**Hand-over after the customer visit: processor cooler**

The customer builds desktop computers. They need a copper stacked-fin heat sink for the processor, because their present one lets it throttle under long loads. They will take 50,000 a year. Our factory cost should stay under 18 euros.

**Cooling.** 100 W continuously, with the lid no more than 35 K above the inlet air. Their own fan sends 50 m³/h through a duct, parallel to the board. Some cases stand the board upright and some lay it flat, so it must work both ways.

**Fit**
- Processor lids are 31 to 38 mm square; the sink must cover the largest.
- One sink must suit two boards. One has four holes at 76.2 x 59.7 mm, the other two holes 88.9 mm apart, both centred on the lid.
- The customer supplies the spring screws: 3.5 mm shoulders, heads and springs 6 mm across, driven from above with the sink in place. Together they pull with up to 350 N on either pattern.
- Capacitors near the socket stand up to 18 mm above the lid. They leave the socket area and the ways to the holes free.
- Room: 115 x 85 mm in plan, 95 mm above the lid.
- Mass: 750 g at most.

**Handling and life.** A fitter may push the top sideways with 150 N while the mounting is held. It should run for five years with no care beyond dusting and fresh thermal paste. RoHS applies.

**Our side.** We have the usual means of a cooling-parts maker: machining, a tool room, sheet metal and press work, furnaces, soldering and welding. Regular suppliers do castings, extrusions, forgings, plating, mouldings, tube, wire goods and resins.

---

**What the lid and the air allow**

The budget is 35 K at 100 W. At 50 m³/h the air carries about 16 W/K, so it warms by 6 K. The rest must cover the paste, the way up to the fins, and the fins.

The worst clamp case is the two-hole board: 175 N at each hole, 44.45 mm from the centre, over the smallest lid, whose edge is only 15.5 mm out. The side push gives 150 N at the top of whatever carries the fins.

**Why the column is hollow**

The capacitors push the fins up, so heat must climb before it can spread. A solid copper column 25 mm thick is the simplest carrier. It loses 11 K over the 21.6 mm below the fins (100 x 0.0216 / (390 x 0.000491)) and about 10 K more on average along them. That is 21 K of the 35. It also brings the sink to about 930 g.

Several bent 6 mm heat pipes would carry the heat. At 30 to 40 W each, three or four are needed, and each crosses the fins twice: six to eight collars per fin. One wide heat pipe needs one collar per fin, which suits the 18 euros better.

I choose one upright pipe, 25 mm outside. Its vapour passage is 21.4 mm across, so the boiling floor takes 28 W/cm². A 16 mm pipe with the same wall and lining would triple that.

**A floor without a joint**

A closed pipe soldered on a 4 mm base plate puts about 3 K of plate and solder in the path. Instead, the pipe's own floor lies on the processor. This foot is 40 x 40 x 3 mm, with a seat 1 mm deep for the tube, which leaves a 2 mm floor.

Boring foot and tube from one 40 mm square bar would take 1.2 kg of copper for about 105 g of part. The cost aim rules that out, so a drawn tube, 25 x 1.2 mm, is laser-welded into a blanked foot.

**Bringing the water back**

With the board upright the column lies level, and gravity no longer returns the water. The lining is five plies of copper screen, 0.06 mm wire at 0.17 mm pitch, 0.6 mm thick on wall and floor. Its pores pull with 2 x 0.066 / 0.000085 = 1,550 Pa, or 160 mm of water, against 23 mm across the bore. I estimate a limit of about 650 W with the column level, still to be tested. The charge is 2.6 ml, slightly more than the pores hold.

**Pressure decides the solder**

The fins are soldered on after the pipe is sealed. Common tin-silver-copper solder needs about 240 °C, where water reaches 33 bar and the floor some 98 MPa, too much for annealed copper. Tin-bismuth flows at 170 °C, where water reaches 8 bar. I design for 12 bar: 36 MPa in the floor (0.75 x 1.2 x 12.6² / 2², as the weld holds it only at the seat's edge) and 11 MPa of hoop stress in the wall. The floor comes close to the yield of annealed copper, so its flatness after soldering is to be tested.

The end cap is a 0.8 mm cone, since a flat disc of that thickness would see about 160 MPa. Its hollow also houses the sealed fill tube, under epoxy poured level with the rim.

**Six legs that stay hard**

Legs made in one with the foot would pass through the 900 °C furnace and come out soft. The base is therefore a separate 4 mm plate of half-hard copper, slid over the column afterwards. It has six 12 mm legs, four for one board and two for the other, with 4 mm holes for the 3.5 mm shoulders.

Its weakest section is beside the bore, where 17.8 mm of width remains. There 175 N x 29 mm over 46 mm³ gives 110 MPa, against a yield of 200. A 3 mm plate would reach at least 190 MPa.

**Fins that space themselves**

Twenty-seven fins of 0.35 mm and a 0.5 mm top fin give 0.24 m². The pitch is 2.2 mm. At 3 mm the fins would run about 7 K hotter, which uses up the margin. At 1.5 mm a dozen more fins would pass 750 g, and so would 0.5 mm strip.

The plan limit would allow wider fins, but they would cover the four outer screws. At 71 mm square, with corners clipped by 8 mm, the fins stay 3.5 mm from those hole centres.

Below the top fin, each fin's collar and eight folded corner tabs reach the next fin, so no separate spacers are needed. A bulge in each of these collars forms a channel 3 mm high along the column. A 2.5 mm solder wire in it holds 290 mm³, and the 0.05 mm joints take about 200.

**Processes and grades**

- Base, foot, end cap and fins come from strip in press tools, which 50,000 a year pays for. The bends want soft fin strip, and the base keeps one thickness.
- The foot's seat is milled, and its contact face is fly-cut after the furnace.
- The shell is sawn tube with a bored mouth.
- The screen is wound on a mandrel and sintered in place, so the bore is straight.
- Foot, shell, cap and fill tube are oxygen-free copper, because hydrogen in the furnace gas embrittles ordinary copper. Base and fins stay out of the furnace and are the ordinary grade.

Strip, tube, screen, solder, braze rings and epoxy are bought.

**Order of assembly**

1. Weld the shell into the foot and wash it. Insert and sinter the wick.
2. Braze the cap and the straight fill tube without flux. Fly-cut the foot and test for leaks.
3. Add water, pump down, pinch the tube, cut it, weld the tip and bend the stub into the cap.
4. Slide on the base over solder paste, then the fins over guide bars with a temporary spacer beneath. Add the solder wire and the top fin.
5. Reflow lying down with the channel on top. Wash, then pour the epoxy.

**Check against the note**

- Lid at most 35 K above inlet air: estimated 28 K; to be tested.
- Board upright or flat: to be tested. If boiling outruns the return, the floor dries and the processor throttles.
- Lid cover: met, with a foot 40 mm square. On the largest lid a 38 mm foot would leave the corners bare, through its 2 mm corner radii, and the screws' play could bare 0.25 mm at one edge. The lid needs 38 + 2 x 0.32 for the play and the gaps round the column, shifted along the diagonal, + 2 x 0.59 for the radii, which makes 39.8 mm.
- Both hole patterns: met, with four holes at 76.2 x 59.7 mm and two 88.9 mm apart, all centred on the column.
- Screws 6 mm across, driven from above: met, with 0.1 mm left beside the fins once the shoulders' play and the gaps round the column are used up (3.5 - 3 - 0.25 - 0.15). The outer holes take nothing of 7 mm or more.
- 350 N clamp: met in the base at 110 MPa of the 200 it yields at; the soft foot is to be tested, and lifts an estimated 0.01 mm over the chip. The solder between them sees an estimated 10 MPa of local peel and will creep. If it lets go, the base alone still carries the load and presses the foot down.
- Capacitors: met for the fins, which start 21.6 mm above the lid. Missed for the legs that a board doesn't use, since they lie only 3.1 mm above the lid and reach beyond the ways to that board's own holes. A capacitor of 18 mm under one would keep the sink off the lid, so release waits for the customer's answer: is that ground free on both boards, or may we supply two versions, each base with only its own board's legs? If neither, we have to work out legs that are fitted for one board at a time, and how they hold under 350 N. The model has neither remedy: its one base carries all six legs.
- Room: met, 101 x 73 x 85 mm of the 115 x 85 x 95 allowed.
- Mass: met, 655 g against 750. That is more than the sockets' own retention is meant for, so the customer needs a backplate.
- 150 N side push with the mounting held: 24 MPa in the shell (150 x 82 / 510), which soft copper bears; the weld, the foot and the base are to be tested. Held only by its springs on a 31 mm lid, the sink starts to tip at about 64 N (350 x 15.5 / 85). We have to ask the customer whether a harder push can come then; if so, the screws need a stop against lifting.
- Five years: to be tested. Every seal is welded or brazed metal, but the column can't be reopened.
- RoHS: to be tested for the epoxy, which needs its supplier's declaration; solder and braze contain no lead or cadmium.
- 18 euros: not costed; copper, bought parts, furnace time and assembly have to be priced before release. The single column, drawn tube, blanked base and one die for 27 fins serve it.

design.py (build123d, millimetres) builds the pieces and their assembly, and ends with product, the parts list, where each made piece names the folder of its shop programs. Its other words: joins: how the copies of a body hold; order: each copy with the way it comes from, and how far; stands: false if it is held, hung or bolted down; mounted: what a wall, door or bench holds; set: formed after fitting; part_of: the larger machine; in_place: wound, tied or threaded where it sits; yearly: how many are made in a year; spec: the ratings, loads, sizes and flows of such a product; tools: tool points with their payload; fills: oil, gas, sand, potting or vacuum in a vessel, not drawn.

FILE: design.py
"""Copper processor heat sink: a stack of fins soldered on one wide, sealed heat pipe, whose foot a six-legged base holds down."""
from math import atan2, cos, degrees, hypot, pi, radians, sin, sqrt, tan

from build123d import *


GAP = 0.1  # a side, for solder and braze

# Base
BASE_T = 4
HOLES_X, HOLES_Y = 76.2, 59.7  # socket 478
MIDDLE_HOLES = 88.9  # socket 754/939
HOLE_D, HOLE_SINK_D = 4, 5
LEG_W, LEG_R = 12, 2
OUTER_LEG_END, MIDDLE_LEG_END = 4.5, 6  # beyond the hole's centre
NOTCH_R = 6
WAIST, FLANK_R, FLANK_BLEND_R = 43, 70, 15
EDGE_R = 0.2
WELD_ROOM = 0.8  # chamfer under the bore, clear of the column's weld

# Fins
FIN_SIDE, FIN_CLIP, FIN_T = 71, 8, 0.35
FIN_COUNT, FIN_PITCH = 27, 2.2  # under the top fin
TOP_COLLAR_H = 1.2  # as high as the die extrudes it
TOP_FIN_T = 0.5  # heavier strip, which gives the metal for its collar
STACK_CLEAR = 14.5  # above the base
COLLAR_GAP = 0.05  # a side, for solder
FEED_H, FEED_R, FEED_BLEND_R = 3, 6, 3  # channel for a solder wire of 2.5
SLOT_W, SLOT_DEPTH = 4, 10
RELIEF_W, RELIEF_L = 6.2, 1.7  # the head of the T, which frees the spacer tabs for folding
KEY_L, KEY_W, KEY_AT = 5.5, 1.2, (-4, 28.5)

# Heat column
COLUMN_D, HEIGHT = 25, 85
RIM_R = 0.6
FOOT_SIDE, FOOT_T, FOOT_R, FLOOR_T = 40, 3, 2, 2  # covers a 38 mm lid to its corners, whatever the screws' play
PIP_D, PIP_PITCH = 3, 22
SHELL_WALL = 1.2
SHOULDER_ANGLE = 20  # leads the wick in and seats the end cap's knee
MESH_WIRE, MESH_PITCH, WICK_PLIES = 0.06, 0.17, 5  # copper screen of 150 mesh
WICK_L, WICK_R = 74, 0.5
PLUG_D, CAP_T = 21.5, 0.8
CAP_RIM, CAP_R, CAP_SLOPE, CAP_FLAT_D = 3.5, 2.4, 30, 7
TUBE_D, TUBE_WALL = 2.5, 0.25
TUBE_UNDER, TUBE_OVER = 5, 1.8  # keep the tube's mouth and its bend away from the braze
TUBE_BEND_R, TUBE_TAPER = 5, 2
PINCH_L, PINCH_T = 2, 0.22  # under half of the two walls, which cold-welds them
BEAD_D = 0.8  # weld across the cut tip

# Sizes that follow from these
SEAT_D = COLUMN_D + 2 * GAP
COLLAR_D = COLUMN_D + 2 * COLLAR_GAP
BASE_Z = FOOT_T + GAP
STACK_Z = BASE_Z + BASE_T + STACK_CLEAR
TOP_FIN_Z = STACK_Z + FIN_COUNT * FIN_PITCH
SHELL_L = HEIGHT - FLOOR_T
BORE_D = COLUMN_D - 2 * SHELL_WALL
WICK_T = WICK_PLIES * 2 * MESH_WIRE
CAP_D = PLUG_D + 2 * CAP_T
MOUTH_D = CAP_D + 2 * GAP
CAP_HOLE_D = TUBE_D + 2 * GAP
MOUTH_DEPTH = CAP_RIM + (CAP_R + CAP_T) * tan(radians(SHOULDER_ANGLE) / 2) - GAP / tan(radians(SHOULDER_ANGLE))
SHOULDER_L = (MOUTH_D - BORE_D) / 2 / tan(radians(SHOULDER_ANGLE))
KNEE_DEPTH = CAP_RIM + CAP_R * tan(radians(90 - CAP_SLOPE) / 2)
RECESS_DEPTH = KNEE_DEPTH + (PLUG_D - CAP_FLAT_D) / 2 * tan(radians(CAP_SLOPE))
TUBE_DEPTH = RECESS_DEPTH + CAP_T + TUBE_UNDER
TUBE_STEM = TUBE_UNDER + CAP_T + TUBE_OVER
TUBE_BORE = TUBE_D - 2 * TUBE_WALL
HOLES = [(s * x / 2, s * y / 2) for s in (1, -1) for x, y in ((HOLES_X, -HOLES_Y), (MIDDLE_HOLES, 0), (HOLES_X, HOLES_Y))]
CORNERS = (45, 135, 225, 315)
CLIP_X = (FIN_SIDE - FIN_CLIP) / sqrt(2)  # these three lie along a diagonal, from the column's axis
SLOT_X = CLIP_X - SLOT_DEPTH
TAB_X = SLOT_X + RELIEF_L
UPRIGHT = (Align.CENTER, Align.CENTER, Align.MIN)


def base_outline():
    # Six legs round a waisted middle; the two rear legs mirror the front ones
    leg_angle = degrees(atan2(HOLES_Y, HOLES_X))
    with BuildSketch() as web:
        Polygon((0, 0), (HOLES_X / 2, HOLES_Y / 2), (-HOLES_X / 2, HOLES_Y / 2), align=None)
        with Locations((0, WAIST / 2 + FLANK_R)):
            Circle(FLANK_R, mode=Mode.SUBTRACT)
    with BuildSketch() as outline:
        RectangleRounded(MIDDLE_HOLES + 2 * MIDDLE_LEG_END, LEG_W, LEG_R)
        for angle in (leg_angle, -leg_angle):
            RectangleRounded(hypot(HOLES_X, HOLES_Y) + 2 * OUTER_LEG_END, LEG_W, LEG_R, rotation=angle)
        with PolarLocations(0, 2):
            add(web.sketch)
        fillet(outline.vertices().sort_by_distance((0, 0, 0))[:4], NOTCH_R)
        fillet(outline.vertices().sort_by(lambda v: abs(v.X))[:4], FLANK_BLEND_R)
    return outline.sketch


def make_base():
    with BuildPart() as base:
        extrude(base_outline(), BASE_T)
        fillet(base.edges().group_by(Axis.Z)[-1], EDGE_R)
        with Locations((0, 0, BASE_T)), Locations(*HOLES):
            CounterSinkHole(HOLE_D / 2, HOLE_SINK_D / 2, counter_sink_angle=90)
        with Locations(-Plane.XY):
            CounterSinkHole(SEAT_D / 2, SEAT_D / 2 + WELD_ROOM, counter_sink_angle=90)  # the column passes through
    return base.part


def at_corners(points):
    """Points given along and across a diagonal, repeated at the fin's four corners."""
    return [(x * cos(a) - y * sin(a), x * sin(a) + y * cos(a)) for a in map(radians, CORNERS) for x, y in points]


def fin_outline():
    """A square with a T-slot in each clipped corner."""
    half = [(SLOT_X, RELIEF_W / 2), (TAB_X, RELIEF_W / 2), (TAB_X, SLOT_W / 2), (CLIP_X, SLOT_W / 2), (CLIP_X, FIN_CLIP / sqrt(2))]
    return at_corners([(x, -y) for x, y in reversed(half)] + half)


def fin_face():
    with BuildSketch() as face:
        Polygon(*fin_outline(), align=None)
        with Locations(KEY_AT):
            SlotOverall(KEY_L, KEY_W, rotation=90, mode=Mode.SUBTRACT)
    return face.sketch


def collar_bore():
    # A bulge in every collar makes a channel along the column, from which solder runs round each joint
    with BuildSketch() as bore:
        Circle(COLLAR_D / 2)
        with Locations((0, COLUMN_D / 2 + FEED_H - FEED_R)):
            Circle(FEED_R)
        offset(amount=FEED_BLEND_R)
        offset(amount=-FEED_BLEND_R)  # blends the bulge into the bore
    return bore.sketch


def make_fin_stack():
    """Each fin's collar and eight spacer tabs reach the next fin and set the pitch."""
    with BuildPart() as fin:
        extrude(fin_face(), FIN_T)
        with BuildSketch():
            offset(collar_bore(), FIN_T)
            with PolarLocations((TAB_X + CLIP_X) / 2, len(CORNERS), CORNERS[0]), GridLocations(0, SLOT_W + FIN_T, 1, 2):
                Rectangle(CLIP_X - TAB_X, FIN_T)  # tabs folded with square corners
        extrude(amount=FIN_PITCH)
        extrude(collar_bore(), FIN_PITCH, mode=Mode.SUBTRACT)
    with BuildPart() as stack:
        with Locations(*[(0, 0, k * FIN_PITCH) for k in range(FIN_COUNT)]):
            add(fin.part)
    return stack.part


def make_top_fin():
    """Closes the stack and covers its solder channel: it has a round collar, and no tabs."""
    with BuildPart() as fin:
        extrude(fin_face(), TOP_FIN_T)
        Cylinder((COLLAR_D + TOP_FIN_T) / 2, TOP_FIN_T + TOP_COLLAR_H, align=UPRIGHT)
        Hole(COLLAR_D / 2)
    return fin.part


def make_foot():
    # The column's floor: it lies on the processor, and the base bears on its back
    with BuildPart() as foot:
        with BuildSketch():
            RectangleRounded(FOOT_SIDE, FOOT_SIDE, FOOT_R)
        extrude(amount=FOOT_T)
        with Locations((0, 0, FOOT_T)):
            Hole(SEAT_D / 2, FOOT_T - FLOOR_T)
            with GridLocations(PIP_PITCH, PIP_PITCH, 2, 2):
                Cylinder(PIP_D / 2, GAP, align=UPRIGHT)  # pips keep the solder gap under the base
    return foot.part


def make_column_shell():
    with BuildPart() as shell:
        Cylinder(COLUMN_D / 2, SHELL_L, align=UPRIGHT)
        fillet(shell.edges().sort_by(Axis.Z)[-1], RIM_R)
        with Locations((0, 0, SHELL_L)):
            CounterBoreHole(BORE_D / 2, MOUTH_D / 2, MOUTH_DEPTH)
        with Locations((0, 0, SHELL_L - MOUTH_DEPTH - SHOULDER_L)):
            Cone(BORE_D / 2, MOUTH_D / 2, SHOULDER_L, align=UPRIGHT, mode=Mode.SUBTRACT)
    return shell.part


def make_wick():
    # One porous lining: it draws the water back along the wall to the floor, where it boils
    with BuildPart() as wick:
        Cylinder(BORE_D / 2, WICK_L, align=UPRIGHT)
        with Locations((0, 0, WICK_L)):
            Hole(BORE_D / 2 - WICK_T, WICK_L - WICK_T)
        fillet(wick.edges(Select.LAST).sort_by(Axis.Z)[0], WICK_R)
    return wick.part


def recess(wall=0):
    """The funnel inside the end cap, down from the rim at z = 0, grown by wall."""
    knee = (PLUG_D / 2 + wall, -KNEE_DEPTH - wall * tan(radians(90 - CAP_SLOPE) / 2))
    floor = (CAP_FLAT_D / 2 + wall * tan(radians(CAP_SLOPE) / 2), -RECESS_DEPTH - wall)
    with BuildPart() as funnel:
        with BuildSketch(Plane.XZ) as section:
            Polygon((0, 0), (0, floor[1]), floor, knee, (knee[0], 0), align=None)
            fillet([v for v in section.vertices() if v.X > 1 and v.Y < -1], CAP_R + wall)
        revolve()
    return funnel.part


def make_end_cap():
    """A cone, stiff against the pressure, with a rim that is brazed in the shell's mouth."""
    with BuildPart() as cap:
        add(recess(CAP_T))
        add(recess(), mode=Mode.SUBTRACT)
        Hole(CAP_HOLE_D / 2)
    return cap.part


def make_fill_tube():
    # Pinched, cut and welded above the rim while it stands upright, then bent down into the end cap
    seam = pi * TUBE_BORE / 2
    bend_end = Plane((TUBE_BEND_R, 0, TUBE_STEM + TUBE_BEND_R), x_dir=(0, 1, 0), z_dir=(1, 0, 0))
    pinch = bend_end.offset(TUBE_TAPER)
    with BuildPart() as tube:
        Cylinder(TUBE_D / 2, TUBE_STEM, align=UPRIGHT)
        Hole(TUBE_BORE / 2)
        revolve(tube.faces().sort_by(Axis.Z)[-1], Axis((TUBE_BEND_R, 0, TUBE_STEM), (0, 1, 0)), 90)
        with BuildSketch(bend_end):
            Circle(TUBE_D / 2)
        with BuildSketch(pinch):
            Ellipse(seam / 2 + TUBE_WALL, PINCH_T / 2)
        loft()
        extrude(tube.faces().sort_by(Axis.X)[-1], PINCH_L)
        with Locations(bend_end):
            Cone(TUBE_BORE / 2, 0, TUBE_TAPER, align=UPRIGHT, mode=Mode.SUBTRACT)  # the bore closes where the pinch begins
        with Locations(pinch.offset(PINCH_L)):
            Cylinder(BEAD_D / 2, seam + BEAD_D, rotation=(0, 90, 0))
    return tube.part


def make_plug():
    """Epoxy poured level with the rim; it guards the sealed fill tube against knocks."""
    with BuildPart() as plug:
        add(recess())
        add(Pos(0, 0, -TUBE_DEPTH) * make_fill_tube(), mode=Mode.SUBTRACT)
    return plug.solids().sort_by(SortBy.VOLUME)[-1]


if __name__ == "__main__":
    assembly = Compound(children=[
        Location((0, 0, 0)) * make_foot(),  # Foot-1
        Location((0, 0, FLOOR_T)) * make_column_shell(),  # Column shell-1
        Location((0, 0, FLOOR_T)) * make_wick(),  # Wick-1
        Location((0, 0, HEIGHT)) * make_end_cap(),  # End cap-1
        Location((0, 0, HEIGHT - TUBE_DEPTH)) * make_fill_tube(),  # Fill tube-1
        Location((0, 0, BASE_Z)) * make_base(),  # Base-1
        Location((0, 0, STACK_Z)) * make_fin_stack(),  # Fin stack-1
        Location((0, 0, TOP_FIN_Z)) * make_top_fin(),  # Top fin-1
        Location((0, 0, HEIGHT)) * make_plug(),  # Plug-1
    ])

UP = [0, 0, 1]
product = {
    "name": "Copper stacked-fin heat sink with a heat column",
    "yearly": 50000,
    "part_of": "desktop computer",
    "stands": False, "mounted": ["Base-1"],  # screwed down on the processor in use
    "pieces": {
        "Base": {"folder": "base", "material": "copper ETP", "finish": "copper"},  # half-hard strip, yield 200 MPa or more
        "Foot": {"folder": "foot", "material": "copper OFHC", "finish": "copper"},
        "Column shell": {"folder": "column_shell", "material": "copper OFHC", "finish": "copper"},
        "Wick": {"folder": "wick", "material": "copper winding", "finish": "copper"},
        "End cap": {"folder": "end_cap", "material": "copper OFHC", "finish": "copper"},
        "Fill tube": {"folder": "fill_tube", "material": "copper OFHC", "finish": "copper", "set": True},
        "Fin stack": {"folder": "fin_stack", "material": "copper ETP", "finish": "copper"},  # single fins, which only the solder makes one
        "Top fin": {"folder": "top_fin", "material": "copper ETP", "finish": "copper"},
        "Plug": {"folder": "plug", "material": "cast epoxy", "finish": "#303132 plastic"},
    },
    "joins": [
        ["Column shell-1", "Foot-1", "weld"],  # by laser under argon, all round; washed before the wick goes in
        *(["Wick-1", piece, "braze"] for piece in ("Column shell-1", "Foot-1")),  # sintered fast on its mandrel, without filler, at 900 C in forming gas
        *(["End cap-1", piece, "braze"] for piece in ("Column shell-1", "Fill tube-1")),  # rings of silver-copper, no flux, in one pass at 820 C in forming gas
        ["Base-1", "Foot-1", "solder"],  # tin-bismuth on the foot's back only, where the base bears; the heat does not cross it
        *([piece, "Column shell-1", "solder"] for piece in ("Fin stack-1", "Top fin-1")),  # in the same reflow at 170 C, lying with the solder channel on top
        ["Plug-1", "End cap-1", "glue"],
    ],
    "order": [
        {"group": "column", "steps": [
            {"put": ["Foot-1"]},
            {"put": ["Column shell-1"], "from": UP, "travel": 15},
            {"put": ["Wick-1"], "from": UP, "travel": HEIGHT},
            {"put": ["End cap-1"], "from": UP, "travel": 15},
            {"put": ["Fill tube-1"], "from": UP, "travel": 20},  # the furnace jig holds it by its tail
        ]},
        {"put": ["@column"]},  # fly-cut, leak-tested, charged, pumped down and sealed
        {"put": ["Base-1"], "from": UP, "travel": HEIGHT},  # after the furnace, so that it stays hard
        {"put": ["Fin stack-1"], "from": UP, "travel": HEIGHT},  # over guide bars, onto a spacer that comes out after the reflow
        {"put": ["Top fin-1"], "from": UP, "travel": 15},  # once the solder wire is in its channel
        {"put": ["Plug-1"], "in_place": "poured"},
    ],
    "fills": [{"in": "Column shell-1", "of": "water", "litres": 0.0026}],  # the rest of the room is pumped free of air and holds only vapour
    "spec": {  # 0.24 m2 of fin: an estimated 0.28 K/W from lid to air at this flow
        "size": [101, 73, HEIGHT], "grams": 655, "watts_lost": 100, "cooling": "forced air, 50 m3/h",
        "mates": [["Base-1", f"holes {HOLES_X} x {HOLES_Y}"], ["Base-1", f"socket 754/939, two holes {MIDDLE_HOLES} apart"],
                  ["Foot-1", "processor lid 38 x 38", [0, 0, 0], [0, 0, -1]]],
        "swap": {"pull": UP, "grip": "Fin stack-1", "release": "the host's spring screws", "live": False, "tools": True},
        "loads": [{"in": "Column shell-1", "bar": 12}, {"on": "Base-1", "newtons": 350, "way": [0, 0, -1]},  # at the leg holes, against the lid
                  {"on": "Foot-1", "newtons": 350, "way": UP, "at": [0, 0, 0]},  # the lid presses back
                  {"on": "Column shell-1", "newtons": 150, "way": [1, 0, 0], "at": [-COLUMN_D / 2, 0, HEIGHT]}],
    },
}
